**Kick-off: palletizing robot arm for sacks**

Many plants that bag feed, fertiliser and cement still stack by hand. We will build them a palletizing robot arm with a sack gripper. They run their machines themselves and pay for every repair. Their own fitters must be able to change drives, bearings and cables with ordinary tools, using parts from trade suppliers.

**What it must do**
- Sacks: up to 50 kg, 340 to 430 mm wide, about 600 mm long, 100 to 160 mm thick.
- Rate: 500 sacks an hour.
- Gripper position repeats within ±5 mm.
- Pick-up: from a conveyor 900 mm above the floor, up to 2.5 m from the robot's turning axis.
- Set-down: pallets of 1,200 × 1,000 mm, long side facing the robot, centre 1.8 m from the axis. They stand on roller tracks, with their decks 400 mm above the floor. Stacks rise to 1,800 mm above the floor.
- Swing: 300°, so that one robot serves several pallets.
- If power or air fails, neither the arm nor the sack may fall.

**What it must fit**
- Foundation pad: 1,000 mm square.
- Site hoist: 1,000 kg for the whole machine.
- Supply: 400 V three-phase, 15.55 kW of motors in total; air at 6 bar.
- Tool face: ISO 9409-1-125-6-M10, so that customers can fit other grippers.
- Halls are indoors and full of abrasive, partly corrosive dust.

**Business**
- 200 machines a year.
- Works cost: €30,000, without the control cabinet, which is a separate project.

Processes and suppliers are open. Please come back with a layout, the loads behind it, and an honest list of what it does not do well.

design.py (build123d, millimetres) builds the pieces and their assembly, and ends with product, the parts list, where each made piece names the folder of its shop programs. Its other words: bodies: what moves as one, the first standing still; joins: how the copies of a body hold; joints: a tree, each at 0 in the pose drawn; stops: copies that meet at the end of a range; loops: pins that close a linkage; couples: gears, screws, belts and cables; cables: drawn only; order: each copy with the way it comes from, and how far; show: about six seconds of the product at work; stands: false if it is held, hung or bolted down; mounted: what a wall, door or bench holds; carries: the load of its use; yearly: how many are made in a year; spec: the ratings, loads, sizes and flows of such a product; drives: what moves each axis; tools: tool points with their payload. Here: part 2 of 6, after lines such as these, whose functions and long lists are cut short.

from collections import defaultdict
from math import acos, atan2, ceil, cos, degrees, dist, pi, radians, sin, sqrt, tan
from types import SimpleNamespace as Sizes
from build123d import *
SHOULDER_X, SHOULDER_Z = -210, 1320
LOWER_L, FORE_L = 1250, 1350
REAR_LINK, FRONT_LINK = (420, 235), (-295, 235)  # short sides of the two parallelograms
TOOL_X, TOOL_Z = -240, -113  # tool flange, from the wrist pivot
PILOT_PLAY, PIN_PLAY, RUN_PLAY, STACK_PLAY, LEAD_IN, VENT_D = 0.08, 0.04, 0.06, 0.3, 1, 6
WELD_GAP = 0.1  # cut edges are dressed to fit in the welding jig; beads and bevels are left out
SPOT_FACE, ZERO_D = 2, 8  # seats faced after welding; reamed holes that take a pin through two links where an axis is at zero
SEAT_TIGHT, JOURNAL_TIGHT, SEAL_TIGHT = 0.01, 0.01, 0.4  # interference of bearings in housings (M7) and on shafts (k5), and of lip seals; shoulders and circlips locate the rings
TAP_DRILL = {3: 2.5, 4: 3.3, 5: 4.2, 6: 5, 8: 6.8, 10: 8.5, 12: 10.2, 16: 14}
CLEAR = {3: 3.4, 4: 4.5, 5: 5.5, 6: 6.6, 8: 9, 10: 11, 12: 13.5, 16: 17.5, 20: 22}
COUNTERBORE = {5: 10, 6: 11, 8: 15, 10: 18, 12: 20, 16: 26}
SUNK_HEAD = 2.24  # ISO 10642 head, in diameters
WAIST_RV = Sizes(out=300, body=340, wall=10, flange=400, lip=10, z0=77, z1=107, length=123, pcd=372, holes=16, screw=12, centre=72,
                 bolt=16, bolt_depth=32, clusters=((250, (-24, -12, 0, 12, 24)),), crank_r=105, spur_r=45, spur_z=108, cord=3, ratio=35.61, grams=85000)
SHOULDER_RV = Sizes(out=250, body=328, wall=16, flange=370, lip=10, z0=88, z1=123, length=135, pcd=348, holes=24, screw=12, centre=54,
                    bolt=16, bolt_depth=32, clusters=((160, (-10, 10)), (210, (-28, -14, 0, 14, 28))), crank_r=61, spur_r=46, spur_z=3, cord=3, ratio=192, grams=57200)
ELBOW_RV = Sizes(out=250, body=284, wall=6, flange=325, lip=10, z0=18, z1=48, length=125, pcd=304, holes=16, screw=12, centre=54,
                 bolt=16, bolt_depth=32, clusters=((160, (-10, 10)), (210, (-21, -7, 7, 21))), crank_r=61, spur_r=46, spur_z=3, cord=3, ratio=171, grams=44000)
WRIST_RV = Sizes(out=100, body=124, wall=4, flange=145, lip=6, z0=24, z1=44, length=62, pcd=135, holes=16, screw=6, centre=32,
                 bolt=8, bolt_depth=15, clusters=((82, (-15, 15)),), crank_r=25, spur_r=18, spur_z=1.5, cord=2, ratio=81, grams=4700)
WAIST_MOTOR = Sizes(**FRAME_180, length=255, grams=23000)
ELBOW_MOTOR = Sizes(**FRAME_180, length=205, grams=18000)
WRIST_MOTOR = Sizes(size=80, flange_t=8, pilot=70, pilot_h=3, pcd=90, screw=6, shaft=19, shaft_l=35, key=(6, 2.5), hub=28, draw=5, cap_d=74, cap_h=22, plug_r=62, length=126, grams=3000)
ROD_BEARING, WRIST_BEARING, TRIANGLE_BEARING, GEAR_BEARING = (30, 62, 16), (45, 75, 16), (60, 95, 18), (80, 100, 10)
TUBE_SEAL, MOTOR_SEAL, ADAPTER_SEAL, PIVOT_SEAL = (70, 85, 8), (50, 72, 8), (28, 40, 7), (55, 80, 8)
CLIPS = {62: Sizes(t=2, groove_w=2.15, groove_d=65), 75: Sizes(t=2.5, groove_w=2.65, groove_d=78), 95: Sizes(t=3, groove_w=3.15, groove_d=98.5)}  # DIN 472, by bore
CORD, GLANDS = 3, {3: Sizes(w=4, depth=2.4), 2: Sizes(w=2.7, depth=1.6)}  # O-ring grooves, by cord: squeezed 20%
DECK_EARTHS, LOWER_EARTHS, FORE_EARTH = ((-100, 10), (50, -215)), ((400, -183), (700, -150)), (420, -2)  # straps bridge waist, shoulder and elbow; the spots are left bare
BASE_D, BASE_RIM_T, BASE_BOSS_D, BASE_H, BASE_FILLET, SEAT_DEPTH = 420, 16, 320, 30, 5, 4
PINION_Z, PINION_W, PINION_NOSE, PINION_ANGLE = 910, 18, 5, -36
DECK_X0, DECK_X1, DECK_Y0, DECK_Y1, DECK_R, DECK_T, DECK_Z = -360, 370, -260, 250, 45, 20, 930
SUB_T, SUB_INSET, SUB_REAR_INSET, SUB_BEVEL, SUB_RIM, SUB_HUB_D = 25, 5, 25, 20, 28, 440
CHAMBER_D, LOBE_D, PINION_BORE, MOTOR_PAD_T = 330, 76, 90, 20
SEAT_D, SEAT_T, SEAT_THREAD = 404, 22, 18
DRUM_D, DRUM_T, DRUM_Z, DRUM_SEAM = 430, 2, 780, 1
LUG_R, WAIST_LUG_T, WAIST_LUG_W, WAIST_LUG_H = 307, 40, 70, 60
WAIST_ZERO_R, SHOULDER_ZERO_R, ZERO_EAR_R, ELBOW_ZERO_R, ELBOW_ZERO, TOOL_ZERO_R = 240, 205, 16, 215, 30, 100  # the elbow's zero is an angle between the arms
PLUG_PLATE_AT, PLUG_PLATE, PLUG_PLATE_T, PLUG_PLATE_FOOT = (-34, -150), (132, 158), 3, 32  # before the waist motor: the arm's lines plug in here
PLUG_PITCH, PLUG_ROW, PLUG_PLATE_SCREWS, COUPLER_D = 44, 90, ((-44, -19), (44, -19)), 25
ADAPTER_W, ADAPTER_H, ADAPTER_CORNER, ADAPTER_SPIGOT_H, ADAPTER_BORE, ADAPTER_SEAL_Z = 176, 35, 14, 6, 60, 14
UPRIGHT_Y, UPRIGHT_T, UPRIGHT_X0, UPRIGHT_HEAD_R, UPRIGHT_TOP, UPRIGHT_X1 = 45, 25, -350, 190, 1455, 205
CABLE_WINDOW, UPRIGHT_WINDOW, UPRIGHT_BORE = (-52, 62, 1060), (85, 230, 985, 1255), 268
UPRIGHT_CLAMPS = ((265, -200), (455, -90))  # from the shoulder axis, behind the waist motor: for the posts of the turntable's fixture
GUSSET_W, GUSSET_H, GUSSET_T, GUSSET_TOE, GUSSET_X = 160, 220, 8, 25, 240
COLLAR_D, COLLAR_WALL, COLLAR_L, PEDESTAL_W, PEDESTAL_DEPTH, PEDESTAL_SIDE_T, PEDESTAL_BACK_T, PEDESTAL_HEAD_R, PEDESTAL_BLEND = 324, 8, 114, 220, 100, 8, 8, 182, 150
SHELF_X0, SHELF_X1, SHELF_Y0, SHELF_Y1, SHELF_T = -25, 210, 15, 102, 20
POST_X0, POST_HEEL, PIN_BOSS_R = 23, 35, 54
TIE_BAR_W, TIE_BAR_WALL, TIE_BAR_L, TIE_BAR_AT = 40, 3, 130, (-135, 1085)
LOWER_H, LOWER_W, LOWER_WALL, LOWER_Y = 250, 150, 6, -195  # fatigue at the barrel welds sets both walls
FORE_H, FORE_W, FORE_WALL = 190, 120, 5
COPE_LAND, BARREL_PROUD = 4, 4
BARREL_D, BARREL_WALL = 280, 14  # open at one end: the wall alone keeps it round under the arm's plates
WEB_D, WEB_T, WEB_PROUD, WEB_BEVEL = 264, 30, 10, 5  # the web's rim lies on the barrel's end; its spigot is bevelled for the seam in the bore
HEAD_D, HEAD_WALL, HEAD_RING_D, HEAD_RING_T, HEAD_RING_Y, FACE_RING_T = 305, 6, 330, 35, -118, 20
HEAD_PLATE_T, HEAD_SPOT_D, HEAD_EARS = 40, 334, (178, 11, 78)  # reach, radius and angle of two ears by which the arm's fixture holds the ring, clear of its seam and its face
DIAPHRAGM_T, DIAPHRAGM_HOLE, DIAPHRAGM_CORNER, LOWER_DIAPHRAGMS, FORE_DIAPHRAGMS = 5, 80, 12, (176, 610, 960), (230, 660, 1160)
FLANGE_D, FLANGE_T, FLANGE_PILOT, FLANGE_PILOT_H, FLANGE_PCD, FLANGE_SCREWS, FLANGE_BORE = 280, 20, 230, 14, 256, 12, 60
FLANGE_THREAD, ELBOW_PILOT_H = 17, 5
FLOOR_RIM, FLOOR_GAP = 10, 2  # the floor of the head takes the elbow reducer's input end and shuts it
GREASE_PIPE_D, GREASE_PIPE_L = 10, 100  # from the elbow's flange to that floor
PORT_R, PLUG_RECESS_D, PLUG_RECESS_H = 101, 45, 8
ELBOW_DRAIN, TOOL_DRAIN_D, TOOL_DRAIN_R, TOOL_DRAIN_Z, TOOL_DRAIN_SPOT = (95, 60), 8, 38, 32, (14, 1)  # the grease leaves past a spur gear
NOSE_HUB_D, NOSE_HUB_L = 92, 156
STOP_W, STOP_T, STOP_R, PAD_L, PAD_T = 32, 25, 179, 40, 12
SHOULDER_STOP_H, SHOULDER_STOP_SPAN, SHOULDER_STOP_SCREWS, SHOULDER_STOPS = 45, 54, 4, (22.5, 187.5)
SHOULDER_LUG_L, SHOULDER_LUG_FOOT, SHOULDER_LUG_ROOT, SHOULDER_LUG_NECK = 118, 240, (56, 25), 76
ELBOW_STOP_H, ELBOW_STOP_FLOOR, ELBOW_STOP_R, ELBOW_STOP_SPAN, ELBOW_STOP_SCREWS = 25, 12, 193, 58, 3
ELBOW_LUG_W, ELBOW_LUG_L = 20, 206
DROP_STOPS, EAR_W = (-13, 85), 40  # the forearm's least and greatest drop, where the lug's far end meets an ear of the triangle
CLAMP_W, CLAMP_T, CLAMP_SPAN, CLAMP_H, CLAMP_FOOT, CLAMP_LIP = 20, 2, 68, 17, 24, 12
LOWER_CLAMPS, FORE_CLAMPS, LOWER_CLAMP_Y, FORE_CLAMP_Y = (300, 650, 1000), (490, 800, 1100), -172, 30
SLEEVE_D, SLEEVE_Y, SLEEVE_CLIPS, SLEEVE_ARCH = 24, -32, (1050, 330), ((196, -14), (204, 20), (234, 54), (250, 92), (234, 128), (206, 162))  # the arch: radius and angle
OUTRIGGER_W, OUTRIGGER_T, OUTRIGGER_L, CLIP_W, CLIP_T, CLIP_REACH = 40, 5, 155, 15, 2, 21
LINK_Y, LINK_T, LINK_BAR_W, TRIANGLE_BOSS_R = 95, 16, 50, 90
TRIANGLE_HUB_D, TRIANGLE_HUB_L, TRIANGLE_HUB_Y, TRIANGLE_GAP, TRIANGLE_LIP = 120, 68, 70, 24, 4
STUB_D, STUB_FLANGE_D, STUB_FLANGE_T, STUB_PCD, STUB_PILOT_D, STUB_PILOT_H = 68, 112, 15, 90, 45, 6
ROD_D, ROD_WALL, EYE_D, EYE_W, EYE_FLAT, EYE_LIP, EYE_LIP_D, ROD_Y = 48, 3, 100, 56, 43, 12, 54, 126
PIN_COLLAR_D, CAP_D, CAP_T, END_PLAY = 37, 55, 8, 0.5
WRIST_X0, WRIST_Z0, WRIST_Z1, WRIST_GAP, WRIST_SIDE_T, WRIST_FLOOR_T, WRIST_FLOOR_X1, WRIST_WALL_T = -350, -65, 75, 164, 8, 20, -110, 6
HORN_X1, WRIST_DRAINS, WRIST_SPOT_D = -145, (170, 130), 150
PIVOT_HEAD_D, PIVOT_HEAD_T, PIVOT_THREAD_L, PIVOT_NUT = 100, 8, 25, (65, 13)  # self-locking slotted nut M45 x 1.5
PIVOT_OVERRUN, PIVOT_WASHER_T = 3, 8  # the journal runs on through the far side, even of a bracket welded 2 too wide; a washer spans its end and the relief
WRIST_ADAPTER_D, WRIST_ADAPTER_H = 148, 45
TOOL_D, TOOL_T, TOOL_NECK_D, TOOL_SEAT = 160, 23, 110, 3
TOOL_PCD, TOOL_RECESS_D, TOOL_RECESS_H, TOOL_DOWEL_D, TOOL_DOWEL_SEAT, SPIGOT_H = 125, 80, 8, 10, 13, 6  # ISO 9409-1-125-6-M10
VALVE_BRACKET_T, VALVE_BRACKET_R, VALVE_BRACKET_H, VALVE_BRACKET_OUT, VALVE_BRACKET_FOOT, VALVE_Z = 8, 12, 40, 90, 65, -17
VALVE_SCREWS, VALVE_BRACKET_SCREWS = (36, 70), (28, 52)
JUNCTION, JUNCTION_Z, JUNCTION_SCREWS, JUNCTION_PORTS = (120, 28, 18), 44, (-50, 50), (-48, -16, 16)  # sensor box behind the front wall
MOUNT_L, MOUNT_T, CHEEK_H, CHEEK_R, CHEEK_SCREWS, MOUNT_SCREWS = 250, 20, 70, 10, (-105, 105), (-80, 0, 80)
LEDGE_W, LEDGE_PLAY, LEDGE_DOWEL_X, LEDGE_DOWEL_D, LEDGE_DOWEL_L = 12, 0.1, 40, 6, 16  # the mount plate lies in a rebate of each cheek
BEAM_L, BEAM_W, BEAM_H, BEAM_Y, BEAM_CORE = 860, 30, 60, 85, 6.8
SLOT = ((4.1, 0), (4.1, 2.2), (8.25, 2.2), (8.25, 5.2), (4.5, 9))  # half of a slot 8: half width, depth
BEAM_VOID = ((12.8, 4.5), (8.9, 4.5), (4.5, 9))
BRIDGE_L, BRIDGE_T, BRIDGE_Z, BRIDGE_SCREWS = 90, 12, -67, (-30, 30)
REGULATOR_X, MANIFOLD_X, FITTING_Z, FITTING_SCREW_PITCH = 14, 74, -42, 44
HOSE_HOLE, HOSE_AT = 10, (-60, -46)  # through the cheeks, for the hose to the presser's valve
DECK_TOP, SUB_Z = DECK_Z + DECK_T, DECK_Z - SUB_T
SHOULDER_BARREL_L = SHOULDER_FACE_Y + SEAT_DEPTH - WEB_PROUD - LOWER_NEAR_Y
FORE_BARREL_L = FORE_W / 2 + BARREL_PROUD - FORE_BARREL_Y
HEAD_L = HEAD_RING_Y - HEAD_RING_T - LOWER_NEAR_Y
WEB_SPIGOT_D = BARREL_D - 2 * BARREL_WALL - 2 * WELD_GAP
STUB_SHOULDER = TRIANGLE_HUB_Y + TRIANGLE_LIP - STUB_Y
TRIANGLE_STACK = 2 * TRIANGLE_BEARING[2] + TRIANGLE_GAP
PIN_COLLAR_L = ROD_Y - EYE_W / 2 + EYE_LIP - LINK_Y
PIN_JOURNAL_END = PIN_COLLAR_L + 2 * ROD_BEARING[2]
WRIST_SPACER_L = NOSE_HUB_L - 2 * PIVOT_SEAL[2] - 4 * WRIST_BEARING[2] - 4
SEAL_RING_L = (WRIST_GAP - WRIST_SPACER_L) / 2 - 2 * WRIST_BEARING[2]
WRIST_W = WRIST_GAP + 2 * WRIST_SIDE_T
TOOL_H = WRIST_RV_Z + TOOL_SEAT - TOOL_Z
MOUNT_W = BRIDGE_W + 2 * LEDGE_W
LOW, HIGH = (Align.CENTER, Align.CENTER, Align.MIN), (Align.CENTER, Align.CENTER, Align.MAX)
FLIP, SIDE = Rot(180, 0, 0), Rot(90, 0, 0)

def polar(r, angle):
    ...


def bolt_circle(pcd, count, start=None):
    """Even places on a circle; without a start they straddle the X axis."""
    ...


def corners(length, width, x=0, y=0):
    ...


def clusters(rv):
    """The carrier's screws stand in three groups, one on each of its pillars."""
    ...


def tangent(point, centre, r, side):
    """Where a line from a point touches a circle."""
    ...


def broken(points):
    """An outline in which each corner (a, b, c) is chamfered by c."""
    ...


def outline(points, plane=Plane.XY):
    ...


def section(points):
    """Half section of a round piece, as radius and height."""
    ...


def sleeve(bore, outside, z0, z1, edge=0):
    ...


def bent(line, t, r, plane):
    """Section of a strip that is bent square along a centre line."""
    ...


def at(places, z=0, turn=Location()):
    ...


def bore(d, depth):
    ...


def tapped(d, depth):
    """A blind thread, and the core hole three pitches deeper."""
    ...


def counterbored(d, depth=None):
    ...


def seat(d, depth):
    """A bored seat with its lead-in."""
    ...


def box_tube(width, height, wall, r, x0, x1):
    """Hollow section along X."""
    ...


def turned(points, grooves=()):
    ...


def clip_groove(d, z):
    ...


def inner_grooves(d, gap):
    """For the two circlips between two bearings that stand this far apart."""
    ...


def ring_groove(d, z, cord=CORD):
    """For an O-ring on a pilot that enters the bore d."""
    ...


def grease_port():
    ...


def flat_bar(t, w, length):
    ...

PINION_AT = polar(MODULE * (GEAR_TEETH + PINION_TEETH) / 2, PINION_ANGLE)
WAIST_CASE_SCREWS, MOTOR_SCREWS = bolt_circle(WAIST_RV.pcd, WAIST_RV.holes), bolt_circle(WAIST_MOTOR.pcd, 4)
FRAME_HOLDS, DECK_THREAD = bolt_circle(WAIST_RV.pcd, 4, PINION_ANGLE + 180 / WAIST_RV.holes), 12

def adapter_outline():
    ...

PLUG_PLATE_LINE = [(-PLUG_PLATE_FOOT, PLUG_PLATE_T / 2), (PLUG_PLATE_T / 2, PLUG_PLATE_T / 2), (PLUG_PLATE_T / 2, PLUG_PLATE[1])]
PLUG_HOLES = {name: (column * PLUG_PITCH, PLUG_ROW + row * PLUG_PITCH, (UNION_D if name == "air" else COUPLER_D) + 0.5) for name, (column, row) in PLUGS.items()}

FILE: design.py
def make_plug_plate():
    """The harness of the waist ends behind it, and that of the arms plugs in before it, so each is changed alone."""
    with BuildPart() as part:
        extrude(bent(PLUG_PLATE_LINE, PLUG_PLATE_T, PLUG_PLATE_T, Plane.YZ), PLUG_PLATE[0] / 2, both=True)
        for x, z, d in PLUG_HOLES.values():
            with Locations(Pos(x, 0, z) * SIDE):
                Hole(d / 2)
        with Locations(*PLUG_PLATE_SCREWS):
            Hole(CLEAR[6] / 2)
    return part.part


SUB_X0, SUB_X1, SUB_Y0, SUB_Y1 = DECK_X0 + SUB_INSET, DECK_X1 - SUB_REAR_INSET, DECK_Y0 + SUB_INSET, DECK_Y1 - SUB_INSET
FRAME_CLAMPS = bolt_circle(WAIST_RV.pcd, 4, PINION_ANGLE + 45)


def deck_frame_outline():
    with BuildSketch() as windows:
        with Locations(((SUB_X0 + SUB_X1) / 2, 0)):
            Rectangle(SUB_X1 - SUB_X0 - 2 * SUB_RIM, 2 * (SUB_Y1 - SUB_RIM))
        Circle(SUB_HUB_D / 2, mode=Mode.SUBTRACT)
        fillet(windows.vertices(), 15)
    with BuildSketch() as sketch:
        with Locations(((SUB_X0 + SUB_X1) / 2, (SUB_Y0 + SUB_Y1) / 2)):
            RectangleRounded(SUB_X1 - SUB_X0, SUB_Y1 - SUB_Y0, DECK_R - SUB_INSET)
        add(windows.sketch, mode=Mode.SUBTRACT)
        Circle(CHAMBER_D / 2, mode=Mode.SUBTRACT)  # room for the gears
        with Locations(PINION_AT):
            Circle(LOBE_D / 2, mode=Mode.SUBTRACT)
    return sketch.sketch


def make_deck_frame():
    with BuildPart() as part:
        extrude(deck_frame_outline(), SUB_T)
        for edge, way, plane in ((SUB_Y0, 1, Plane.YZ), (SUB_Y1, -1, Plane.YZ), (SUB_X1, -1, Plane.XZ)):
            extrude(outline([(edge, 0), (edge + way * SUB_BEVEL, 0), (edge, SUB_BEVEL)], plane), DECK_X1, both=True, mode=Mode.SUBTRACT)
        with Locations(*FRAME_CLAMPS):  # for clamping on the mill
            Hole(CLEAR[6] / 2)
        with Locations(*at(FRAME_HOLDS, 0, FLIP)):
            tapped(6, DECK_THREAD)
    return part.part


def make_seat_ring():
    with BuildPart() as part:
        Cylinder(SEAT_D / 2, SEAT_T, align=LOW)
        with Locations(FLIP):
            seat(WAIST_RV.body, SEAT_T)
        with Locations(*at(WAIST_CASE_SCREWS, 0, FLIP)):
            bore(12, SEAT_THREAD)
            Hole(TAP_DRILL[12] / 2)
    return part.part


def make_drum():
    with BuildPart() as part:
        revolve(Rot(0, 0, DRUM_SEAM / 2) * section(sleeve(DRUM_D - 2 * DRUM_T, DRUM_D, 0, SUB_Z - DRUM_Z)), Axis.Z, 360 - DRUM_SEAM)
    return part.part


def make_waist_lug():
    return flat_bar(WAIST_LUG_T, WAIST_LUG_W, WAIST_LUG_H)


def make_waist_adapter():
    with BuildPart() as part:
        extrude(adapter_outline(), ADAPTER_H)
        Cylinder((PINION_BORE - PILOT_PLAY) / 2, ADAPTER_SPIGOT_H, align=HIGH)
        chamfer(part.edges().sort_by(Axis.Z)[0], LEAD_IN)
        with Locations((0, 0, ADAPTER_H)):
            seat(WAIST_MOTOR.pilot, SEAT_DEPTH)
            Hole(ADAPTER_BORE / 2)
        with Locations(Pos(0, 0, -ADAPTER_SPIGOT_H) * FLIP):
            seat(MOTOR_SEAL[1], ADAPTER_SPIGOT_H + ADAPTER_SEAL_Z)
        with Locations(*MOTOR_SCREWS):
            Hole(CLEAR[12] / 2)
    return part.part


SHOULDER_ZERO = (0, SHOULDER_ZERO_R)


def upright_outline():
    """Drawn about the shoulder axis."""
    x0, foot, top = UPRIGHT_X0 - SHOULDER_X, DECK_TOP - SHOULDER_Z, UPRIGHT_TOP - SHOULDER_Z
    with BuildSketch() as sketch:
        add(outline([(x0, foot), (DECK_X1 - SUB_INSET - SHOULDER_X, foot), (UPRIGHT_X1 - SHOULDER_X, top), (0, top), (x0, 0)]))
        Circle(UPRIGHT_HEAD_R)
        SlotCenterPoint((0, UPRIGHT_HEAD_R), SHOULDER_ZERO, 2 * ZERO_EAR_R)
        with Locations((sum(CABLE_WINDOW[:2]) / 2 - SHOULDER_X, foot)):
            RectangleRounded(CABLE_WINDOW[1] - CABLE_WINDOW[0], 2 * (CABLE_WINDOW[2] - DECK_TOP), 15, mode=Mode.SUBTRACT)
        with Locations((sum(UPRIGHT_WINDOW[:2]) / 2 - SHOULDER_X, sum(UPRIGHT_WINDOW[2:]) / 2 - SHOULDER_Z)):
            RectangleRounded(UPRIGHT_WINDOW[1] - UPRIGHT_WINDOW[0], UPRIGHT_WINDOW[3] - UPRIGHT_WINDOW[2], 30, mode=Mode.SUBTRACT)
    return sketch.sketch


SHOULDER_CASE_SCREWS = bolt_circle(SHOULDER_RV.pcd, SHOULDER_RV.holes, 0)
FLANGE_HOLES = bolt_circle(FLANGE_PCD, FLANGE_SCREWS)
UPRIGHT_SEAT, UPRIGHT_SPOT_D = SHOULDER_RV.length - SHOULDER_RV.z1 + 1, 2 * UPRIGHT_HEAD_R + 4


def make_upright():
    with BuildPart() as part:
        extrude(upright_outline(), UPRIGHT_T)
        with Locations((0, 0, UPRIGHT_T)):
            bore(UPRIGHT_SPOT_D, SPOT_FACE)
        with Locations((0, 0, UPRIGHT_T - SPOT_FACE)):
            seat(SHOULDER_RV.body, UPRIGHT_SEAT)
        Hole(UPRIGHT_BORE / 2)
        with Locations(*SHOULDER_CASE_SCREWS):
            Hole(12 / 2)
        with Locations(SHOULDER_ZERO):
            Hole(ZERO_D / 2)
        with Locations(*UPRIGHT_CLAMPS):
            Hole(CLEAR[6] / 2)
    return part.part


def make_gusset():
    with BuildPart() as part:
        extrude(outline([(0, 0, 12), (GUSSET_W, 0), (GUSSET_W, GUSSET_TOE), (GUSSET_TOE, GUSSET_H), (0, GUSSET_H)]), GUSSET_T)
    return part.part


def make_motor_collar():
    return turned(sleeve(COLLAR_D - 2 * COLLAR_WALL, COLLAR_D, 0, COLLAR_L))


def make_pedestal_side():
    """The cut corner drains the pedestal."""
    height = SHOULDER_Z - DECK_TOP - cope(COLLAR_D, PEDESTAL_W / 2 - PEDESTAL_SIDE_T)
    with BuildPart() as part:
        extrude(outline([(0, 0, 12), (PEDESTAL_DEPTH, 0), (PEDESTAL_DEPTH, height), (0, height)]), PEDESTAL_SIDE_T)
    return part.part


def make_pedestal_back():
    """Drawn about the shoulder axis."""
    with BuildPart() as part:
        with BuildSketch() as sketch:
            Rectangle(PEDESTAL_W, SHOULDER_Z - DECK_TOP, align=(Align.CENTER, Align.MAX))
            Circle(PEDESTAL_HEAD_R)
            fillet(sketch.vertices().group_by(Axis.Y)[1], PEDESTAL_BLEND)
            Circle(COLLAR_D / 2 + WELD_GAP, mode=Mode.SUBTRACT)
        extrude(amount=PEDESTAL_BACK_T)
    return part.part


def make_post_shelf():
    with BuildPart() as part:
        with BuildSketch():
            RectangleRounded(SHELF_X1 - SHELF_X0, SHELF_Y1 - SHELF_Y0, 5)
        extrude(amount=SHELF_T)
    return part.part


def pin_plate(face):
    """A plate of the linkage with one pin seat at its origin."""
    with BuildPart() as part:
        extrude(face, LINK_T)
        with Locations(FLIP):
            seat(ROD_BEARING[0], LINK_T)
    return part.part


def post_outline():
    pin_x, pin_z = SHOULDER_X + REAR_LINK[0], SHOULDER_Z + REAR_LINK[1]
    x0, foot = POST_X0 - pin_x, UPRIGHT_TOP + SHELF_T - pin_z
    heel, neck = (x0, foot + POST_HEEL), (SHELF_X1 - pin_x, foot + 12)
    with BuildSketch() as sketch:
        add(outline([(x0, foot), (neck[0], foot), neck, tangent(neck, (0, 0), PIN_BOSS_R, 1), (0, 0), tangent(heel, (0, 0), PIN_BOSS_R, -1), heel]))
        Circle(PIN_BOSS_R)
    return sketch.sketch


def make_rear_post():
    return pin_plate(post_outline())


def make_harness_bar():
    return box_tube(TIE_BAR_W, TIE_BAR_W, TIE_BAR_WALL, 2 * TIE_BAR_WALL, 0, TIE_BAR_L)


# ================================================================ shoulder, elbow and arms
MOTOR_FLANGE = [(FLANGE_BORE / 2, MOTOR_SEAL[2] - FLANGE_PILOT_H), (MOTOR_SEAL[1] / 2, MOTOR_SEAL[2] - FLANGE_PILOT_H), (MOTOR_SEAL[1] / 2, -FLANGE_PILOT_H, LEAD_IN),
                ((FLANGE_PILOT - PILOT_PLAY) / 2, -FLANGE_PILOT_H, LEAD_IN), ((FLANGE_PILOT - PILOT_PLAY) / 2, 0), (FLANGE_D / 2, 0), (FLANGE_D / 2, FLANGE_T, 2),
                (ELBOW_MOTOR.pilot / 2, FLANGE_T, LEAD_IN), (ELBOW_MOTOR.pilot / 2, FLANGE_T - SEAT_DEPTH), (FLANGE_BORE / 2, FLANGE_T - SEAT_DEPTH)]
ORING_Z = -FLANGE_PILOT_H / 2
ORING_GROOVE = ring_groove(FLANGE_PILOT, ORING_Z)
FLANGE_PORT = (0, PORT_R)


def make_motor_flange():
    with BuildPart() as part:
        add(turned(MOTOR_FLANGE, [ORING_GROOVE]))
        with Locations(*FLANGE_HOLES):
            Hole(CLEAR[10] / 2)
        with Locations(*at(MOTOR_SCREWS, FLANGE_T)):
            tapped(12, 24)
        with Locations((*FLANGE_PORT, FLANGE_T)):  # grease inlet
            grease_port()
    return part.part


ELBOW_FLANGE_RING = [(ELBOW_MOTOR.pilot / 2, -ELBOW_PILOT_H, LEAD_IN), ((FLANGE_PILOT - PILOT_PLAY) / 2, -ELBOW_PILOT_H, LEAD_IN), *MOTOR_FLANGE[4:8]]


def make_elbow_flange():
    """The drum behind it is dry; the grease pipe passes through."""
    with BuildPart() as part:
        revolve(section(ELBOW_FLANGE_RING), Axis.Z)
        for places, d in ((FLANGE_HOLES, CLEAR[10]), (MOTOR_SCREWS, 12), ([FLANGE_PORT], GREASE_PIPE_D + 1)):
            with Locations(*places):
                Hole(d / 2)
    return part.part


def cope(diameter, height):
    """How far from a barrel's axis a plate begins that meets it at this height."""
    return ceil(10 * sqrt((diameter / 2) ** 2 - height ** 2)) / 10


def lower_arm_side(head_d):
    tip = LOWER_H / 2 - COPE_LAND
    x0, x1 = ceil(cope(BARREL_D, tip)), LOWER_L - ceil(cope(head_d, tip))
    with BuildPart() as part:
        with BuildSketch():
            add(outline(corners(x1 - x0, LOWER_H, (x0 + x1) / 2)))
            Circle(BARREL_D / 2 + WELD_GAP, mode=Mode.SUBTRACT)
            with Locations((LOWER_L, 0)):
                Circle(head_d / 2 + WELD_GAP, mode=Mode.SUBTRACT)
        extrude(amount=LOWER_WALL)
    return part.part


def make_lower_arm_near_side():
    return lower_arm_side(HEAD_D)


LOWER_ZEROS = [(SHOULDER_ZERO_R, 0), (LOWER_L - polar(ELBOW_ZERO_R, ELBOW_ZERO)[0], polar(ELBOW_ZERO_R, ELBOW_ZERO)[1])]


def make_lower_arm_far_side():
    with BuildPart() as part:
        add(lower_arm_side(HEAD_RING_D))
        with Locations(*LOWER_ZEROS):
            Hole(ZERO_D / 2)
    return part.part


CLIP_Y = SLEEVE_Y + CLIP_REACH
LOWER_CLAMP_HOLES = [(x, LOWER_Y - y) for x, y in (*[(x, LOWER_CLAMP_Y) for x in LOWER_CLAMPS], *LOWER_EARTHS)]
FORE_CLAMP_HOLES = [(x, -y) for x, y in (*[(x, FORE_CLAMP_Y) for x in FORE_CLAMPS], (SLEEVE_CLIPS[1], CLIP_Y), FORE_EARTH)]


def make_lower_arm_front():
    """The plate between the two sides; a notch clears the head ring."""
    half, height, step = LOWER_W / 2 - LOWER_WALL, LOWER_H / 2 - LOWER_WALL, LOWER_Y - HEAD_RING_Y + HEAD_RING_T + WELD_GAP
    x0, x1, x2 = cope(BARREL_D, height), LOWER_L - cope(HEAD_RING_D, height), LOWER_L - cope(HEAD_D, height)
    with BuildPart() as part:
        extrude(outline([(x0, -half), (x1, -half), (x1, step), (x2, step), (x2, half), (x0, half)]), LOWER_WALL)
    return part.part


def make_lower_arm_back():
    with BuildPart() as part:
        add(make_lower_arm_front())
        with Locations(*LOWER_CLAMP_HOLES):
            Hole(5 / 2)
    return part.part


def make_outrigger():
    with BuildPart() as part:
        with BuildSketch(), Locations((OUTRIGGER_L / 2 - CLIP_W, 0)):
            RectangleRounded(OUTRIGGER_L, OUTRIGGER_W, 8)
        extrude(amount=OUTRIGGER_T)
        Hole(5 / 2)
    return part.part


def make_forearm_side():
    x0 = ceil(cope(BARREL_D, FORE_H / 2 - COPE_LAND))
    with BuildPart() as part:
        with BuildSketch():
            add(outline(corners(FORE_L - x0, FORE_H, (x0 + FORE_L) / 2)))
            Circle(BARREL_D / 2 + WELD_GAP, mode=Mode.SUBTRACT)
            with Locations((FORE_L, 0)):
                Circle(FORE_H / 2)
                Circle(NOSE_HUB_D / 2 + WELD_GAP, mode=Mode.SUBTRACT)
            with Locations((STOP_R, 0)):
                Rectangle(STOP_T + 2 * WELD_GAP, ELBOW_LUG_W + 2 * WELD_GAP, mode=Mode.SUBTRACT)
        extrude(amount=FORE_WALL)
        with Locations((ELBOW_ZERO_R, 0)):
            Hole(ZERO_D / 2)
    return part.part


FORE_INSIDE = FORE_W - 2 * FORE_WALL


def make_forearm_bottom():
    x0 = cope(BARREL_D, FORE_H / 2 - FORE_WALL)
    with BuildPart() as part:
        extrude(outline(corners(FORE_L - x0, FORE_INSIDE, (x0 + FORE_L) / 2)), FORE_WALL)
    return part.part


def make_forearm_top():
    with BuildPart() as part:
        add(make_forearm_bottom())
        with Locations(*FORE_CLAMP_HOLES):
            Hole(5 / 2)
    return part.part


def make_forearm_nose():
    with BuildPart() as part:
        revolve(section(sleeve(FORE_H - 2 * FORE_WALL, FORE_H, 0, FORE_INSIDE)), Axis.Z, 180)
    return part.part


def diaphragm(depth, width, wall):
    with BuildPart() as part:
        extrude(outline([(*p, DIAPHRAGM_CORNER) for p in corners(width - 2 * (wall + WELD_GAP), depth - 2 * (wall + WELD_GAP))]), DIAPHRAGM_T)
        Hole(DIAPHRAGM_HOLE / 2)
    return part.part


def make_lower_diaphragm():
    return diaphragm(LOWER_H, LOWER_W, LOWER_WALL)


def make_forearm_diaphragm():
    return diaphragm(FORE_H, FORE_W, FORE_WALL)


def make_shoulder_barrel():
    return turned(sleeve(BARREL_D - 2 * BARREL_WALL, BARREL_D, 0, SHOULDER_BARREL_L))


def make_forearm_barrel():
    return turned(sleeve(BARREL_D - 2 * BARREL_WALL, BARREL_D, 0, FORE_BARREL_L))


def make_head_barrel():
    return turned(sleeve(HEAD_D - 2 * HEAD_WALL, HEAD_D, 0, HEAD_L))


def web_section(rv, recess_d, recess_h):
    return [(0, SEAT_DEPTH), (rv.out / 2, SEAT_DEPTH), (rv.out / 2, 0, LEAD_IN), (WEB_D / 2, 0), (WEB_D / 2, WEB_PROUD), (WEB_SPIGOT_D / 2, WEB_PROUD),
            (WEB_SPIGOT_D / 2, WEB_T, WEB_BEVEL), (recess_d / 2, WEB_T, LEAD_IN), (recess_d / 2, WEB_T - recess_h), (0, WEB_T - recess_h)]


def web(rv, recess_d, recess_h):
    with BuildPart() as part:
        revolve(section(web_section(rv, recess_d, recess_h)), Axis.Z)
        with Locations(*clusters(rv)):
            Hole(CLEAR[rv.bolt] / 2)
    return part.part


def make_shoulder_web():
    with BuildPart() as part:
        add(web(SHOULDER_RV, PLUG_RECESS_D, PLUG_RECESS_H))
        with Locations((0, 0, WEB_T - PLUG_RECESS_H)):  # grease outlet
            grease_port()
    return part.part


STUB_SCREWS = bolt_circle(STUB_PCD, 6)


def make_elbow_web():
    with BuildPart() as part:
        add(web(ELBOW_RV, STUB_PILOT_D, STUB_PILOT_H + 1))
        with Locations(*at(STUB_SCREWS, WEB_T)):
            tapped(10, 17)
        with Locations((*polar(*ELBOW_DRAIN), WEB_T)):  # grease outlet
            grease_port()
    return part.part


ELBOW_CASE_SCREWS, HEAD_CLAMPS = bolt_circle(ELBOW_RV.pcd, ELBOW_RV.holes), bolt_circle(2 * HEAD_EARS[0], 2, HEAD_EARS[2])


def head_ring_outline():
    with BuildSketch() as sketch:
        SlotCenterPoint((0, 0), HEAD_CLAMPS[0], 2 * HEAD_EARS[1])
        Circle(HEAD_RING_D / 2)
        fillet([v for v in sketch.vertices() if abs(dist((v.X, v.Y), (0, 0)) - HEAD_RING_D / 2) < 0.01], HEAD_EARS[1] + 2)
        Circle(ELBOW_RV.body / 2, mode=Mode.SUBTRACT)
    return sketch.sketch


def make_head_ring():
    """Its side toward the barrel is unbroken: all threads are blind."""
    with BuildPart() as part:
        extrude(head_ring_outline(), HEAD_PLATE_T)
        with Locations((0, 0, HEAD_PLATE_T)):
            bore(HEAD_SPOT_D, HEAD_PLATE_T - HEAD_RING_T)
        with Locations(*HEAD_CLAMPS):
            Hole(CLEAR[6] / 2)
        with Locations((0, 0, HEAD_RING_T)):
            seat(ELBOW_RV.body, HEAD_RING_T)
        with Locations(*at(ELBOW_CASE_SCREWS, HEAD_RING_T)):
            tapped(12, 24)
    return part.part


FACE_RING_D = HEAD_D - 2 * HEAD_WALL - 2 * WELD_GAP


def make_face_ring():
    with BuildPart() as part:
        Cylinder(FACE_RING_D / 2, FACE_RING_T, align=LOW)
        with Locations((0, 0, FACE_RING_T)):
            seat(FLANGE_PILOT, FACE_RING_T)
        with Locations(*at(FLANGE_HOLES, FACE_RING_T)):
            bore(10, FLANGE_THREAD)
            Hole(TAP_DRILL[10] / 2)
    return part.part


FLOOR_BACK, FLOOR_RING_D = FLOOR_GAP + MOTOR_SEAL[2], ELBOW_RV.body + 2 * GLANDS[CORD].depth
HEAD_FLOOR_CUP = [(MOTOR_SEAL[1] / 2, FLOOR_GAP, LEAD_IN), (ELBOW_RV.body / 2, FLOOR_GAP), (ELBOW_RV.body / 2, -FLOOR_RIM, LEAD_IN), (FACE_RING_D / 2, -FLOOR_RIM),
                  (FACE_RING_D / 2, FLOOR_BACK), (MOTOR_SEAL[1] / 2, FLOOR_BACK)]
FLOOR_PORTS = [FLANGE_PORT, (0, -PORT_R)]  # grease inlet, and a plugged drain for a full change
FLOOR_GROOVE = sleeve(ELBOW_RV.body - 2, FLOOR_RING_D, -(FLOOR_RIM + GLANDS[CORD].w) / 2, (GLANDS[CORD].w - FLOOR_RIM) / 2)


def make_head_floor():
    """Its machined side shuts the reducer's input end, with an O-ring round the case and a lip seal on the input gear; its weld lies on the dry side."""
    with BuildPart() as part:
        add(turned(HEAD_FLOOR_CUP, [FLOOR_GROOVE]))
        with Locations(*FLOOR_PORTS):
            Hole(8 / 2)
    return part.part


NOSE_SEAT, NOSE_END = WRIST_BEARING[1] - SEAT_TIGHT, NOSE_HUB_L / 2
NOSE_HALF = [(NOSE_HUB_D / 2, NOSE_END, LEAD_IN), (PIVOT_SEAL[1] / 2, NOSE_END, LEAD_IN), (PIVOT_SEAL[1] / 2, NOSE_END - PIVOT_SEAL[2]), (NOSE_SEAT / 2, NOSE_END - PIVOT_SEAL[2], LEAD_IN)]
NOSE_HUB = NOSE_HALF + [(r, -z, *edge) for r, z, *edge in NOSE_HALF[::-1]]
NOSE_GROOVES = inner_grooves(WRIST_BEARING[1], WRIST_SPACER_L)


def make_nose_hub():
    return turned(NOSE_HUB, NOSE_GROOVES)


def make_shoulder_lug():
    """Its foot spans the arm over a diaphragm; its neck is tapered to bend all along."""
    half = [(SHOULDER_LUG_FOOT / 2, 0), (SHOULDER_LUG_FOOT / 2, LOWER_WALL), (SHOULDER_LUG_ROOT[0] / 2, SHOULDER_LUG_ROOT[1]), (STOP_W / 2, SHOULDER_LUG_NECK), (STOP_W / 2, SHOULDER_LUG_L)]
    with BuildPart() as part:
        extrude(outline([*half, *[(-x, y) for x, y in half[::-1]]]), STOP_T)
    return part.part


def make_elbow_lug():
    """It runs through both sides of the forearm: one end stops the elbow, the other the levelling linkage."""
    return flat_bar(STOP_T, ELBOW_LUG_W, ELBOW_LUG_L)


def stop_angles(rv):
    count = SHOULDER_STOP_SCREWS if rv is SHOULDER_RV else ELBOW_STOP_SCREWS
    return [(k - (count - 1) / 2) * 360 / rv.holes for k in range(count)]


def stop_screws(rv):
    return [polar(rv.pcd / 2, a) for a in stop_angles(rv)]


def sector(r0, r1, span):
    with BuildSketch() as sketch:
        add(outline([(0, 0), polar(2 * r1, -span / 2), polar(2 * r1, span / 2)]))
        Circle(r1, mode=Mode.INTERSECT)
        Circle(r0, mode=Mode.SUBTRACT)
    return sketch.sketch


def shoulder_stop_outline():
    return sector(SHOULDER_RV.body / 2 + 0.5, UPRIGHT_HEAD_R, SHOULDER_STOP_SPAN)


def make_shoulder_stop():
    with BuildPart() as part:
        extrude(shoulder_stop_outline(), SHOULDER_STOP_H)
        with Locations(*stop_screws(SHOULDER_RV)):
            Hole(CLEAR[12] / 2)
    return part.part


def make_elbow_stop():
    with BuildPart() as part:
        extrude(sector(ELBOW_RV.body / 2 + 1, ELBOW_STOP_R, ELBOW_STOP_SPAN), ELBOW_STOP_H)
        with BuildSketch(Plane.XY.offset(ELBOW_STOP_FLOOR)):
            for a in stop_angles(ELBOW_RV):
                SlotCenterPoint(polar(ELBOW_RV.body / 2, a), polar(ELBOW_RV.pcd / 2, a), COUNTERBORE[12])
        extrude(amount=ELBOW_STOP_H, mode=Mode.SUBTRACT)
        with Locations(*stop_screws(ELBOW_RV)):
            Hole(CLEAR[12] / 2)
    return part.part


CLAMP_LINE = [(-CLAMP_FOOT / 2, CLAMP_T / 2), (CLAMP_FOOT / 2, CLAMP_T / 2), (CLAMP_FOOT / 2, CLAMP_H - CLAMP_T / 2), (CLAMP_FOOT / 2 + CLAMP_SPAN, CLAMP_H - CLAMP_T / 2),
              (CLAMP_FOOT / 2 + CLAMP_SPAN, CLAMP_H - CLAMP_T / 2 - CLAMP_LIP)]


def make_cable_clamp():
    with BuildPart() as part:
        extrude(bent(CLAMP_LINE, CLAMP_T, CLAMP_T, Plane.XZ), CLAMP_W / 2, both=True)
        Hole(CLEAR[5] / 2)
    return part.part

# ================================================================ levelling linkage
def triangle_outline():
    tips = [(0, 0), REAR_LINK, FRONT_LINK]
    with BuildSketch() as sketch:
        for a, b in zip(tips, [*tips[1:], tips[0]]):
            with Locations(((a[0] + b[0]) / 2, (a[1] + b[1]) / 2)):
                Rectangle(dist(a, b), LINK_BAR_W, rotation=degrees(atan2(b[1] - a[1], b[0] - a[0])))
        Circle(TRIANGLE_BOSS_R)
        face, tip = ELBOW_LUG_W / 2 + PAD_T, STOP_R + STOP_T / 2
        for drop, s in zip(DROP_STOPS, (-1, 1)):  # the ears
            heel = (tip, s * (face + EAR_W + 5))
            add(Rot(0, 0, 180 + drop) * outline([(0, s * face), (tip, s * face), heel, tangent(heel, (0, 0), TRIANGLE_BOSS_R, s) if s > 0 else (0, 0)]))
        with Locations(REAR_LINK, FRONT_LINK):
            Circle(PIN_BOSS_R)
        fillet(sketch.face().inner_wires()[0].vertices(), 8)
        Circle(TRIANGLE_HUB_D / 2 + WELD_GAP, mode=Mode.SUBTRACT)
    return sketch.sketch


def make_triangle():
    with BuildPart() as part:
        extrude(triangle_outline(), LINK_T)
        with Locations(*at([REAR_LINK, FRONT_LINK], 0, FLIP)):
            seat(ROD_BEARING[0], LINK_T)
    return part.part


TRIANGLE_HUB = sleeve(TRIANGLE_BEARING[1] - SEAT_TIGHT, TRIANGLE_HUB_D, -TRIANGLE_HUB_L / 2, TRIANGLE_HUB_L / 2, LEAD_IN)
TRIANGLE_GROOVES = inner_grooves(TRIANGLE_BEARING[1], TRIANGLE_GAP)


def make_triangle_hub():
    return turned(TRIANGLE_HUB, TRIANGLE_GROOVES)


STUB_L, STUB_JOURNAL = STUB_SHOULDER + TRIANGLE_STACK - END_PLAY, TRIANGLE_BEARING[0] + JOURNAL_TIGHT
STUB_SHAFT = [(0, -STUB_PILOT_H), ((STUB_PILOT_D - PILOT_PLAY) / 2, -STUB_PILOT_H, LEAD_IN), ((STUB_PILOT_D - PILOT_PLAY) / 2, 0), (STUB_FLANGE_D / 2, 0), (STUB_FLANGE_D / 2, STUB_FLANGE_T, LEAD_IN),
              (STUB_D / 2, STUB_FLANGE_T, 2), (STUB_D / 2, STUB_SHOULDER), (STUB_JOURNAL / 2, STUB_SHOULDER), (STUB_JOURNAL / 2, STUB_L, LEAD_IN), (0, STUB_L)]


def make_stub_shaft():
    with BuildPart() as part:
        revolve(section(STUB_SHAFT), Axis.Z)
        with Locations(*STUB_SCREWS):
            Hole(CLEAR[10] / 2)
        with Locations((0, 0, STUB_L)):
            tapped(10, 26)
    return part.part


TRIANGLE_SPACER = sleeve(TRIANGLE_BEARING[0] + 0.2, STUB_D, 0, TRIANGLE_GAP, 0.5)  # ground to length: it sets the preload


def make_triangle_spacer():
    return turned(TRIANGLE_SPACER)


def cap_section(d, screw):
    """An end washer with the seat of a countersunk screw."""
    sink = (SUNK_HEAD * screw - CLEAR[screw]) / 2
    return [(CLEAR[screw] / 2, 0), (d / 2, 0), (d / 2, CAP_T, 1.5), (SUNK_HEAD * screw / 2, CAP_T), (CLEAR[screw] / 2, CAP_T - sink)]


TRIANGLE_WASHER, PIN_CAP, PIN_WASHER = cap_section(STUB_D + 2, 10), cap_section(CAP_D, 8), cap_section(PIN_COLLAR_D + 1, 8)


def make_triangle_washer():
    return turned(TRIANGLE_WASHER)


def make_pin_cap():
    return turned(PIN_CAP)


def make_pin_washer():
    return turned(PIN_WASHER)


PIN_Z0, PIN_Z1, PIN_JOURNAL, PIN_SHANK = END_PLAY - LINK_T, PIN_JOURNAL_END - END_PLAY, ROD_BEARING[0] + JOURNAL_TIGHT, ROD_BEARING[0] - PIN_PLAY
ROD_PIN = [(0, PIN_Z0), (PIN_SHANK / 2, PIN_Z0, LEAD_IN), (PIN_SHANK / 2, 0), (PIN_COLLAR_D / 2, 0), (PIN_COLLAR_D / 2, PIN_COLLAR_L),
           (PIN_JOURNAL / 2, PIN_COLLAR_L), (PIN_JOURNAL / 2, PIN_Z1, LEAD_IN), (0, PIN_Z1)]


def make_rod_pin():
    with BuildPart() as part:
        revolve(section(ROD_PIN), Axis.Z)
        with Locations(Pos(0, 0, PIN_Z1), Pos(0, 0, PIN_Z0) * FLIP):
            tapped(8, 20)
    return part.part


EYE_SEAT = ROD_BEARING[1] - SEAT_TIGHT
ROD_EYE = [(EYE_LIP_D / 2, 0), (EYE_D / 2, 0, 2), (EYE_D / 2, EYE_W, 2), (EYE_SEAT / 2, EYE_W, LEAD_IN), (EYE_SEAT / 2, EYE_LIP), (EYE_LIP_D / 2, EYE_LIP)]
EYE_CLIP_Z = EYE_LIP + 2 * ROD_BEARING[2]
EYE_GROOVE = clip_groove(ROD_BEARING[1], EYE_CLIP_Z + CLIPS[ROD_BEARING[1]].t - CLIPS[ROD_BEARING[1]].groove_w)


def make_rod_eye():
    with BuildPart() as part:
        add(turned(ROD_EYE, [EYE_GROOVE]))
        split(bisect_by=Plane.YZ.offset(EYE_FLAT), keep=Keep.BOTTOM)
    return part.part


ROD_VENT_Z = 80


def rod_tube(centres):
    with BuildPart() as part:
        revolve(section(sleeve(ROD_D - 2 * ROD_WALL, ROD_D, EYE_FLAT, centres - EYE_FLAT)), Axis.Z)
        with Locations(Pos(0, 0, ROD_VENT_Z) * Rot(0, -90, 0)):  # vent
            bore(VENT_D, ROD_D)
    return part.part


def make_rear_rod():
    return rod_tube(LOWER_L)


def make_front_rod():
    return rod_tube(FORE_L)


# ================================================================ wrist
def wrist_side_outline():
    height, middle = WRIST_Z1 - WRIST_Z0, (WRIST_Z0 + WRIST_Z1) / 2
    with BuildSketch() as sketch:
        with Locations((0, middle)):
            Rectangle(-WRIST_X0, height, align=(Align.MAX, Align.CENTER))
            Circle(height / 2)
    return sketch.sketch


PIVOT_JOURNAL, PIVOT_BORE = WRIST_BEARING[0] + JOURNAL_TIGHT, WRIST_BEARING[0] + JOURNAL_TIGHT + PIN_PLAY


def make_wrist_side():
    with BuildPart() as part:
        extrude(wrist_side_outline(), WRIST_SIDE_T)
        with Locations((0, 0, WRIST_SIDE_T)):
            seat(PIVOT_BORE, WRIST_SIDE_T)
    return part.part


WRIST_CASE_SCREWS = bolt_circle(WRIST_RV.pcd, WRIST_RV.holes)


def wrist_floor_outline():
    """Drawn about the tool axis."""
    return outline(corners(WRIST_FLOOR_X1 - WRIST_X0, WRIST_GAP, (WRIST_X0 + WRIST_FLOOR_X1) / 2 - TOOL_X))


def make_wrist_floor():
    with BuildPart() as part:
        extrude(wrist_floor_outline(), WRIST_FLOOR_T)
        with Locations((0, 0, WRIST_FLOOR_T)):
            bore(WRIST_SPOT_D, SPOT_FACE)
        with Locations((0, 0, WRIST_FLOOR_T - SPOT_FACE)):
            seat(WRIST_RV.body, WRIST_FLOOR_T)
        with Locations((TOOL_ZERO_R, 0)):
            Hole(ZERO_D / 2)
        with Locations(*WRIST_CASE_SCREWS):
            Hole(6 / 2)
        with Locations(*corners(*WRIST_DRAINS)):
            Hole(CLEAR[6] / 2)
    return part.part


WRIST_WALL_H = WRIST_Z1 - WRIST_Z0 - WRIST_FLOOR_T


def make_wrist_rear_wall():
    with BuildPart() as part:
        Box(WRIST_GAP, WRIST_WALL_H, WRIST_WALL_T, align=LOW)
    return part.part


WALL_MIDDLE = WRIST_Z1 - WRIST_WALL_H / 2
WALL_SCREWS = [(y, VALVE_Z - WALL_MIDDLE) for y in VALVE_BRACKET_SCREWS]
WALL_HOLES = [(y, JUNCTION_Z - WALL_MIDDLE) for y in JUNCTION_SCREWS]


def make_wrist_front_wall():
    with BuildPart() as part:
        Box(WRIST_GAP, WRIST_WALL_H, WRIST_WALL_T, align=LOW)
        with Locations(*WALL_SCREWS):
            Hole(6 / 2)
        with Locations(*WALL_HOLES):
            Hole(CLEAR[4] / 2)
    return part.part


def horn_outline():
    foot = WRIST_Z1 - FRONT_LINK[1]
    toe, heel = (WRIST_X0 - FRONT_LINK[0], foot), (HORN_X1 - FRONT_LINK[0], foot)
    with BuildSketch() as sketch:
        add(outline([toe, heel, tangent(heel, (0, 0), PIN_BOSS_R, 1), (0, 0), tangent(toe, (0, 0), PIN_BOSS_R, -1)]))
        Circle(PIN_BOSS_R)
    return sketch.sketch


def make_wrist_horn():
    return pin_plate(horn_outline())


PIVOT_L = WRIST_W + PIVOT_THREAD_L
PIVOT_RELIEF_W, PIVOT_PITCH = 4, 1.5  # M45 x 1.5
PIVOT_THREAD_Z = WRIST_W + PIVOT_OVERRUN + PIVOT_RELIEF_W
WRIST_SHAFT = [(0, -PIVOT_HEAD_T), (PIVOT_HEAD_D / 2, -PIVOT_HEAD_T, 2), (PIVOT_HEAD_D / 2, 0), (PIVOT_JOURNAL / 2, 0),
               (PIVOT_JOURNAL / 2, PIVOT_THREAD_Z - 3), (WRIST_BEARING[0] / 2, PIVOT_THREAD_Z - 2), (WRIST_BEARING[0] / 2, PIVOT_L, 1.5), (0, PIVOT_L)]
CENTRE_HOLE = [(0, PIVOT_L - 4), (4 * tan(radians(30)), PIVOT_L), (0, PIVOT_L)]
PIVOT_RELIEF = sleeve(WRIST_BEARING[0] - 2.4, WRIST_BEARING[0] + 2, PIVOT_THREAD_Z - PIVOT_RELIEF_W, PIVOT_THREAD_Z)


def make_wrist_shaft():
    return turned(WRIST_SHAFT, [PIVOT_RELIEF, CENTRE_HOLE])


WRIST_SPACER = sleeve(WRIST_BEARING[0] + 0.2, PIVOT_SEAL[0] - 2, 0, WRIST_SPACER_L, 0.5)  # ground to length: it sets the preload
SEAL_RING = sleeve(PIVOT_BORE, PIVOT_SEAL[0], 0, SEAL_RING_L, LEAD_IN)  # ground to the welded bracket's width
WRIST_WASHER = sleeve(WRIST_BEARING[0] + 0.2, PIVOT_NUT[0], 0, PIVOT_WASHER_T, 0.5)


def make_wrist_spacer():
    return turned(WRIST_SPACER)


def make_seal_ring():
    return turned(SEAL_RING)


def make_wrist_washer():
    return turned(WRIST_WASHER)


ADAPTER_ROOF = WRIST_RV.length - WRIST_RV.z1 + 1
WRIST_ADAPTER = [(WRIST_RV.body / 2, 0, LEAD_IN), (WRIST_ADAPTER_D / 2, 0), (WRIST_ADAPTER_D / 2, WRIST_ADAPTER_H, LEAD_IN), (WRIST_MOTOR.pilot / 2, WRIST_ADAPTER_H, LEAD_IN),
                 (WRIST_MOTOR.pilot / 2, WRIST_ADAPTER_H - SEAT_DEPTH), (WRIST_RV.centre / 2, WRIST_ADAPTER_H - SEAT_DEPTH), (WRIST_RV.centre / 2, ADAPTER_ROOF + ADAPTER_SEAL[2]),
                 (ADAPTER_SEAL[1] / 2, ADAPTER_ROOF + ADAPTER_SEAL[2]), (ADAPTER_SEAL[1] / 2, ADAPTER_ROOF, LEAD_IN), (WRIST_RV.body / 2, ADAPTER_ROOF)]
SMALL_MOTOR_SCREWS, ADAPTER_PORT = bolt_circle(WRIST_MOTOR.pcd, 4), (0, -52)


def make_wrist_adapter():
    with BuildPart() as part:
        revolve(section(WRIST_ADAPTER), Axis.Z)
        with Locations(*WRIST_CASE_SCREWS):
            Hole(CLEAR[6] / 2)
        with Locations(*at(SMALL_MOTOR_SCREWS, WRIST_ADAPTER_H)):
            tapped(6, 15)
        with Locations((*ADAPTER_PORT, WRIST_ADAPTER_H)):
            grease_port()
    return part.part


TOOL_FLANGE = [(0, TOOL_RECESS_H), (TOOL_RECESS_D / 2, TOOL_RECESS_H), (TOOL_RECESS_D / 2, 0, LEAD_IN), (TOOL_D / 2, 0, LEAD_IN), (TOOL_D / 2, TOOL_T, LEAD_IN), (TOOL_NECK_D / 2, TOOL_T),
               (TOOL_NECK_D / 2, TOOL_H), (WRIST_RV.out / 2, TOOL_H, LEAD_IN), (WRIST_RV.out / 2, TOOL_H - TOOL_SEAT), (0, TOOL_H - TOOL_SEAT)]
TOOL_SCREWS, TOOL_DOWEL, TOOL_SINK = bolt_circle(TOOL_PCD, 6, 0), polar(TOOL_PCD / 2, 30), 16
TOOL_PORT, TOOL_PORT_DEPTH = Pos(TOOL_DRAIN_SPOT[1] - TOOL_NECK_D / 2, 0, TOOL_DRAIN_Z) * Rot(0, -90, 0), TOOL_NECK_D / 2 - TOOL_DRAIN_SPOT[1] - TOOL_DRAIN_R
TOOL_DRAIN_DEPTH = TOOL_H - TOOL_SEAT - TOOL_DRAIN_Z + TOOL_DRAIN_D / 2


def make_tool_flange():
    with BuildPart() as part:
        revolve(section(TOOL_FLANGE), Axis.Z)
        with Locations(*at(clusters(WRIST_RV), 0, FLIP)):
            counterbored(8, TOOL_SINK)
        with Locations(*TOOL_SCREWS, TOOL_DOWEL):
            Hole(10 / 2)
        with Locations((-TOOL_DRAIN_R, 0, TOOL_H - TOOL_SEAT)):  # grease outlet
            bore(TOOL_DRAIN_D, TOOL_DRAIN_DEPTH)
        with Locations(TOOL_PORT):
            Cylinder(TOOL_DRAIN_SPOT[0] / 2, 2 * TOOL_DRAIN_SPOT[1], align=LOW, mode=Mode.SUBTRACT)
            bore(8, 12)
            bore(TAP_DRILL[8], TOOL_PORT_DEPTH)
    return part.part


VALVE_BRACKET_LINE = [(VALVE_BRACKET_FOOT, VALVE_BRACKET_T / 2), (VALVE_BRACKET_T / 2, VALVE_BRACKET_T / 2), (VALVE_BRACKET_T / 2, VALVE_BRACKET_OUT)]


def make_valve_bracket():
    with BuildPart() as part:
        extrude(bent(VALVE_BRACKET_LINE, VALVE_BRACKET_T, VALVE_BRACKET_R, Plane.XZ), VALVE_BRACKET_H / 2, both=True)
        with Locations(*[(x, 0) for x in VALVE_BRACKET_SCREWS]):
            Hole(CLEAR[6] / 2)
        with Locations(*[Pos(0, 0, z) * Rot(0, 90, 0) for z in VALVE_SCREWS]):
            Hole(4 / 2)
    return part.part


# ================================================================ gripper
LEDGE_DOWEL, LEDGE_DOWEL_SEAT = (LEDGE_DOWEL_X, (BEAM_W - LEDGE_W) / 2), LEDGE_DOWEL_L / 2 + 1
MOUNT_DOWELS = [(s * LEDGE_DOWEL[0], s * (LEDGE_DOWEL[1] - BEAM_Y)) for s in (1, -1)]


def make_mount_plate():
    with BuildPart() as part:
        Box(MOUNT_L, MOUNT_W, MOUNT_T, align=HIGH)
        chamfer(part.edges().filter_by(Axis.X).group_by(Axis.Z)[0], LEAD_IN)
        Cylinder((TOOL_RECESS_D - PILOT_PLAY) / 2, SPIGOT_H, align=LOW)
        chamfer(part.edges().sort_by(Axis.Z)[-1], LEAD_IN)
        with Locations(*TOOL_SCREWS):
            Hole(CLEAR[10] / 2)
        with Locations(TOOL_DOWEL):
            bore(TOOL_DOWEL_D, TOOL_DOWEL_SEAT)
            bore(TOOL_DOWEL_D - 0.3, TOOL_DOWEL_SEAT + 1.5)
        with Locations(*MOUNT_DOWELS):
            Hole(LEDGE_DOWEL_D / 2)
        with Locations((TOOL_ZERO_R, 0)):
            Hole(ZERO_D / 2)
        with Locations(*[Pos(x, -s * MOUNT_W / 2, -MOUNT_T / 2) * Rot(s * 90, 0, 0) for x in MOUNT_SCREWS for s in (1, -1)]):
            tapped(8, 19)
    return part.part


FITTING_SCREWS = [x + s * FITTING_SCREW_PITCH / 2 for x in (REGULATOR_X, MANIFOLD_X) for s in (-1, 1)]
CHEEK_SINK, BRIDGE_MIDDLE = 33, BRIDGE_Z + BRIDGE_T / 2


def make_cheek():
    """Its outer face looks toward -Y."""
    with BuildPart() as part:
        with BuildSketch(Plane.XZ) as sketch:
            Rectangle(MOUNT_L, CHEEK_H, align=(Align.CENTER, Align.MAX))
            fillet(sketch.vertices().group_by(Axis.Y)[-1], CHEEK_R)
        extrude(amount=BEAM_W / 2, both=True)
        with Locations((0, BEAM_W / 2, 0)):
            Box(MOUNT_L, 2 * LEDGE_W, 2 * MOUNT_T, mode=Mode.SUBTRACT)
        with Locations((*LEDGE_DOWEL, -MOUNT_T)):
            bore(LEDGE_DOWEL_D, LEDGE_DOWEL_SEAT)
            bore(LEDGE_DOWEL_D - 0.3, LEDGE_DOWEL_SEAT + 1.5)
        with Locations(*[Pos(x, -BEAM_W / 2, BRIDGE_MIDDLE) * SIDE for x in BRIDGE_SCREWS]):
            counterbored(6)
        with Locations(*[(x, 0) for x in CHEEK_SCREWS]):
            counterbored(8, CHEEK_SINK)
        with Locations(*[Pos(x, -BEAM_W / 2, -MOUNT_T / 2) * SIDE for x in MOUNT_SCREWS]):
            counterbored(8, 10)
        with Locations(*[Pos(x, -BEAM_W / 2, FITTING_Z) * SIDE for x in FITTING_SCREWS]):
            tapped(5, 12)
        with Locations(Pos(HOSE_AT[0], 0, HOSE_AT[1]) * SIDE):
            Hole(HOSE_HOLE / 2)
    return part.part


def beam_section():
    """Aluminium profile 30 x 60, slot 8: the outline and the hollow between its two cores."""
    notch = [*SLOT, *[(-a, b) for a, b in SLOT[::-1]]]
    w, h, cell = BEAM_W / 2, BEAM_H / 2, BEAM_H / 4
    half = broken([(w, -h, 1), (w, h, 1), (-w, h, 1), (-w, -h, 1)])
    side = [(w - b, z - a) for z in (-cell, cell) for a, b in notch]
    one = [half[1], *side, half[2], half[3], *[(a, h - b) for a, b in notch], half[4]]
    quarter = [*BEAM_VOID, *[(-a, b) for a, b in BEAM_VOID[::-1]]]
    return [*one, *[(-a, -b) for a, b in one]], [*quarter, *[(-a, -b) for a, b in quarter]]


BEAM_CORES, BEAM_THREAD = [(0, -BEAM_H / 4), (0, BEAM_H / 4)], 22
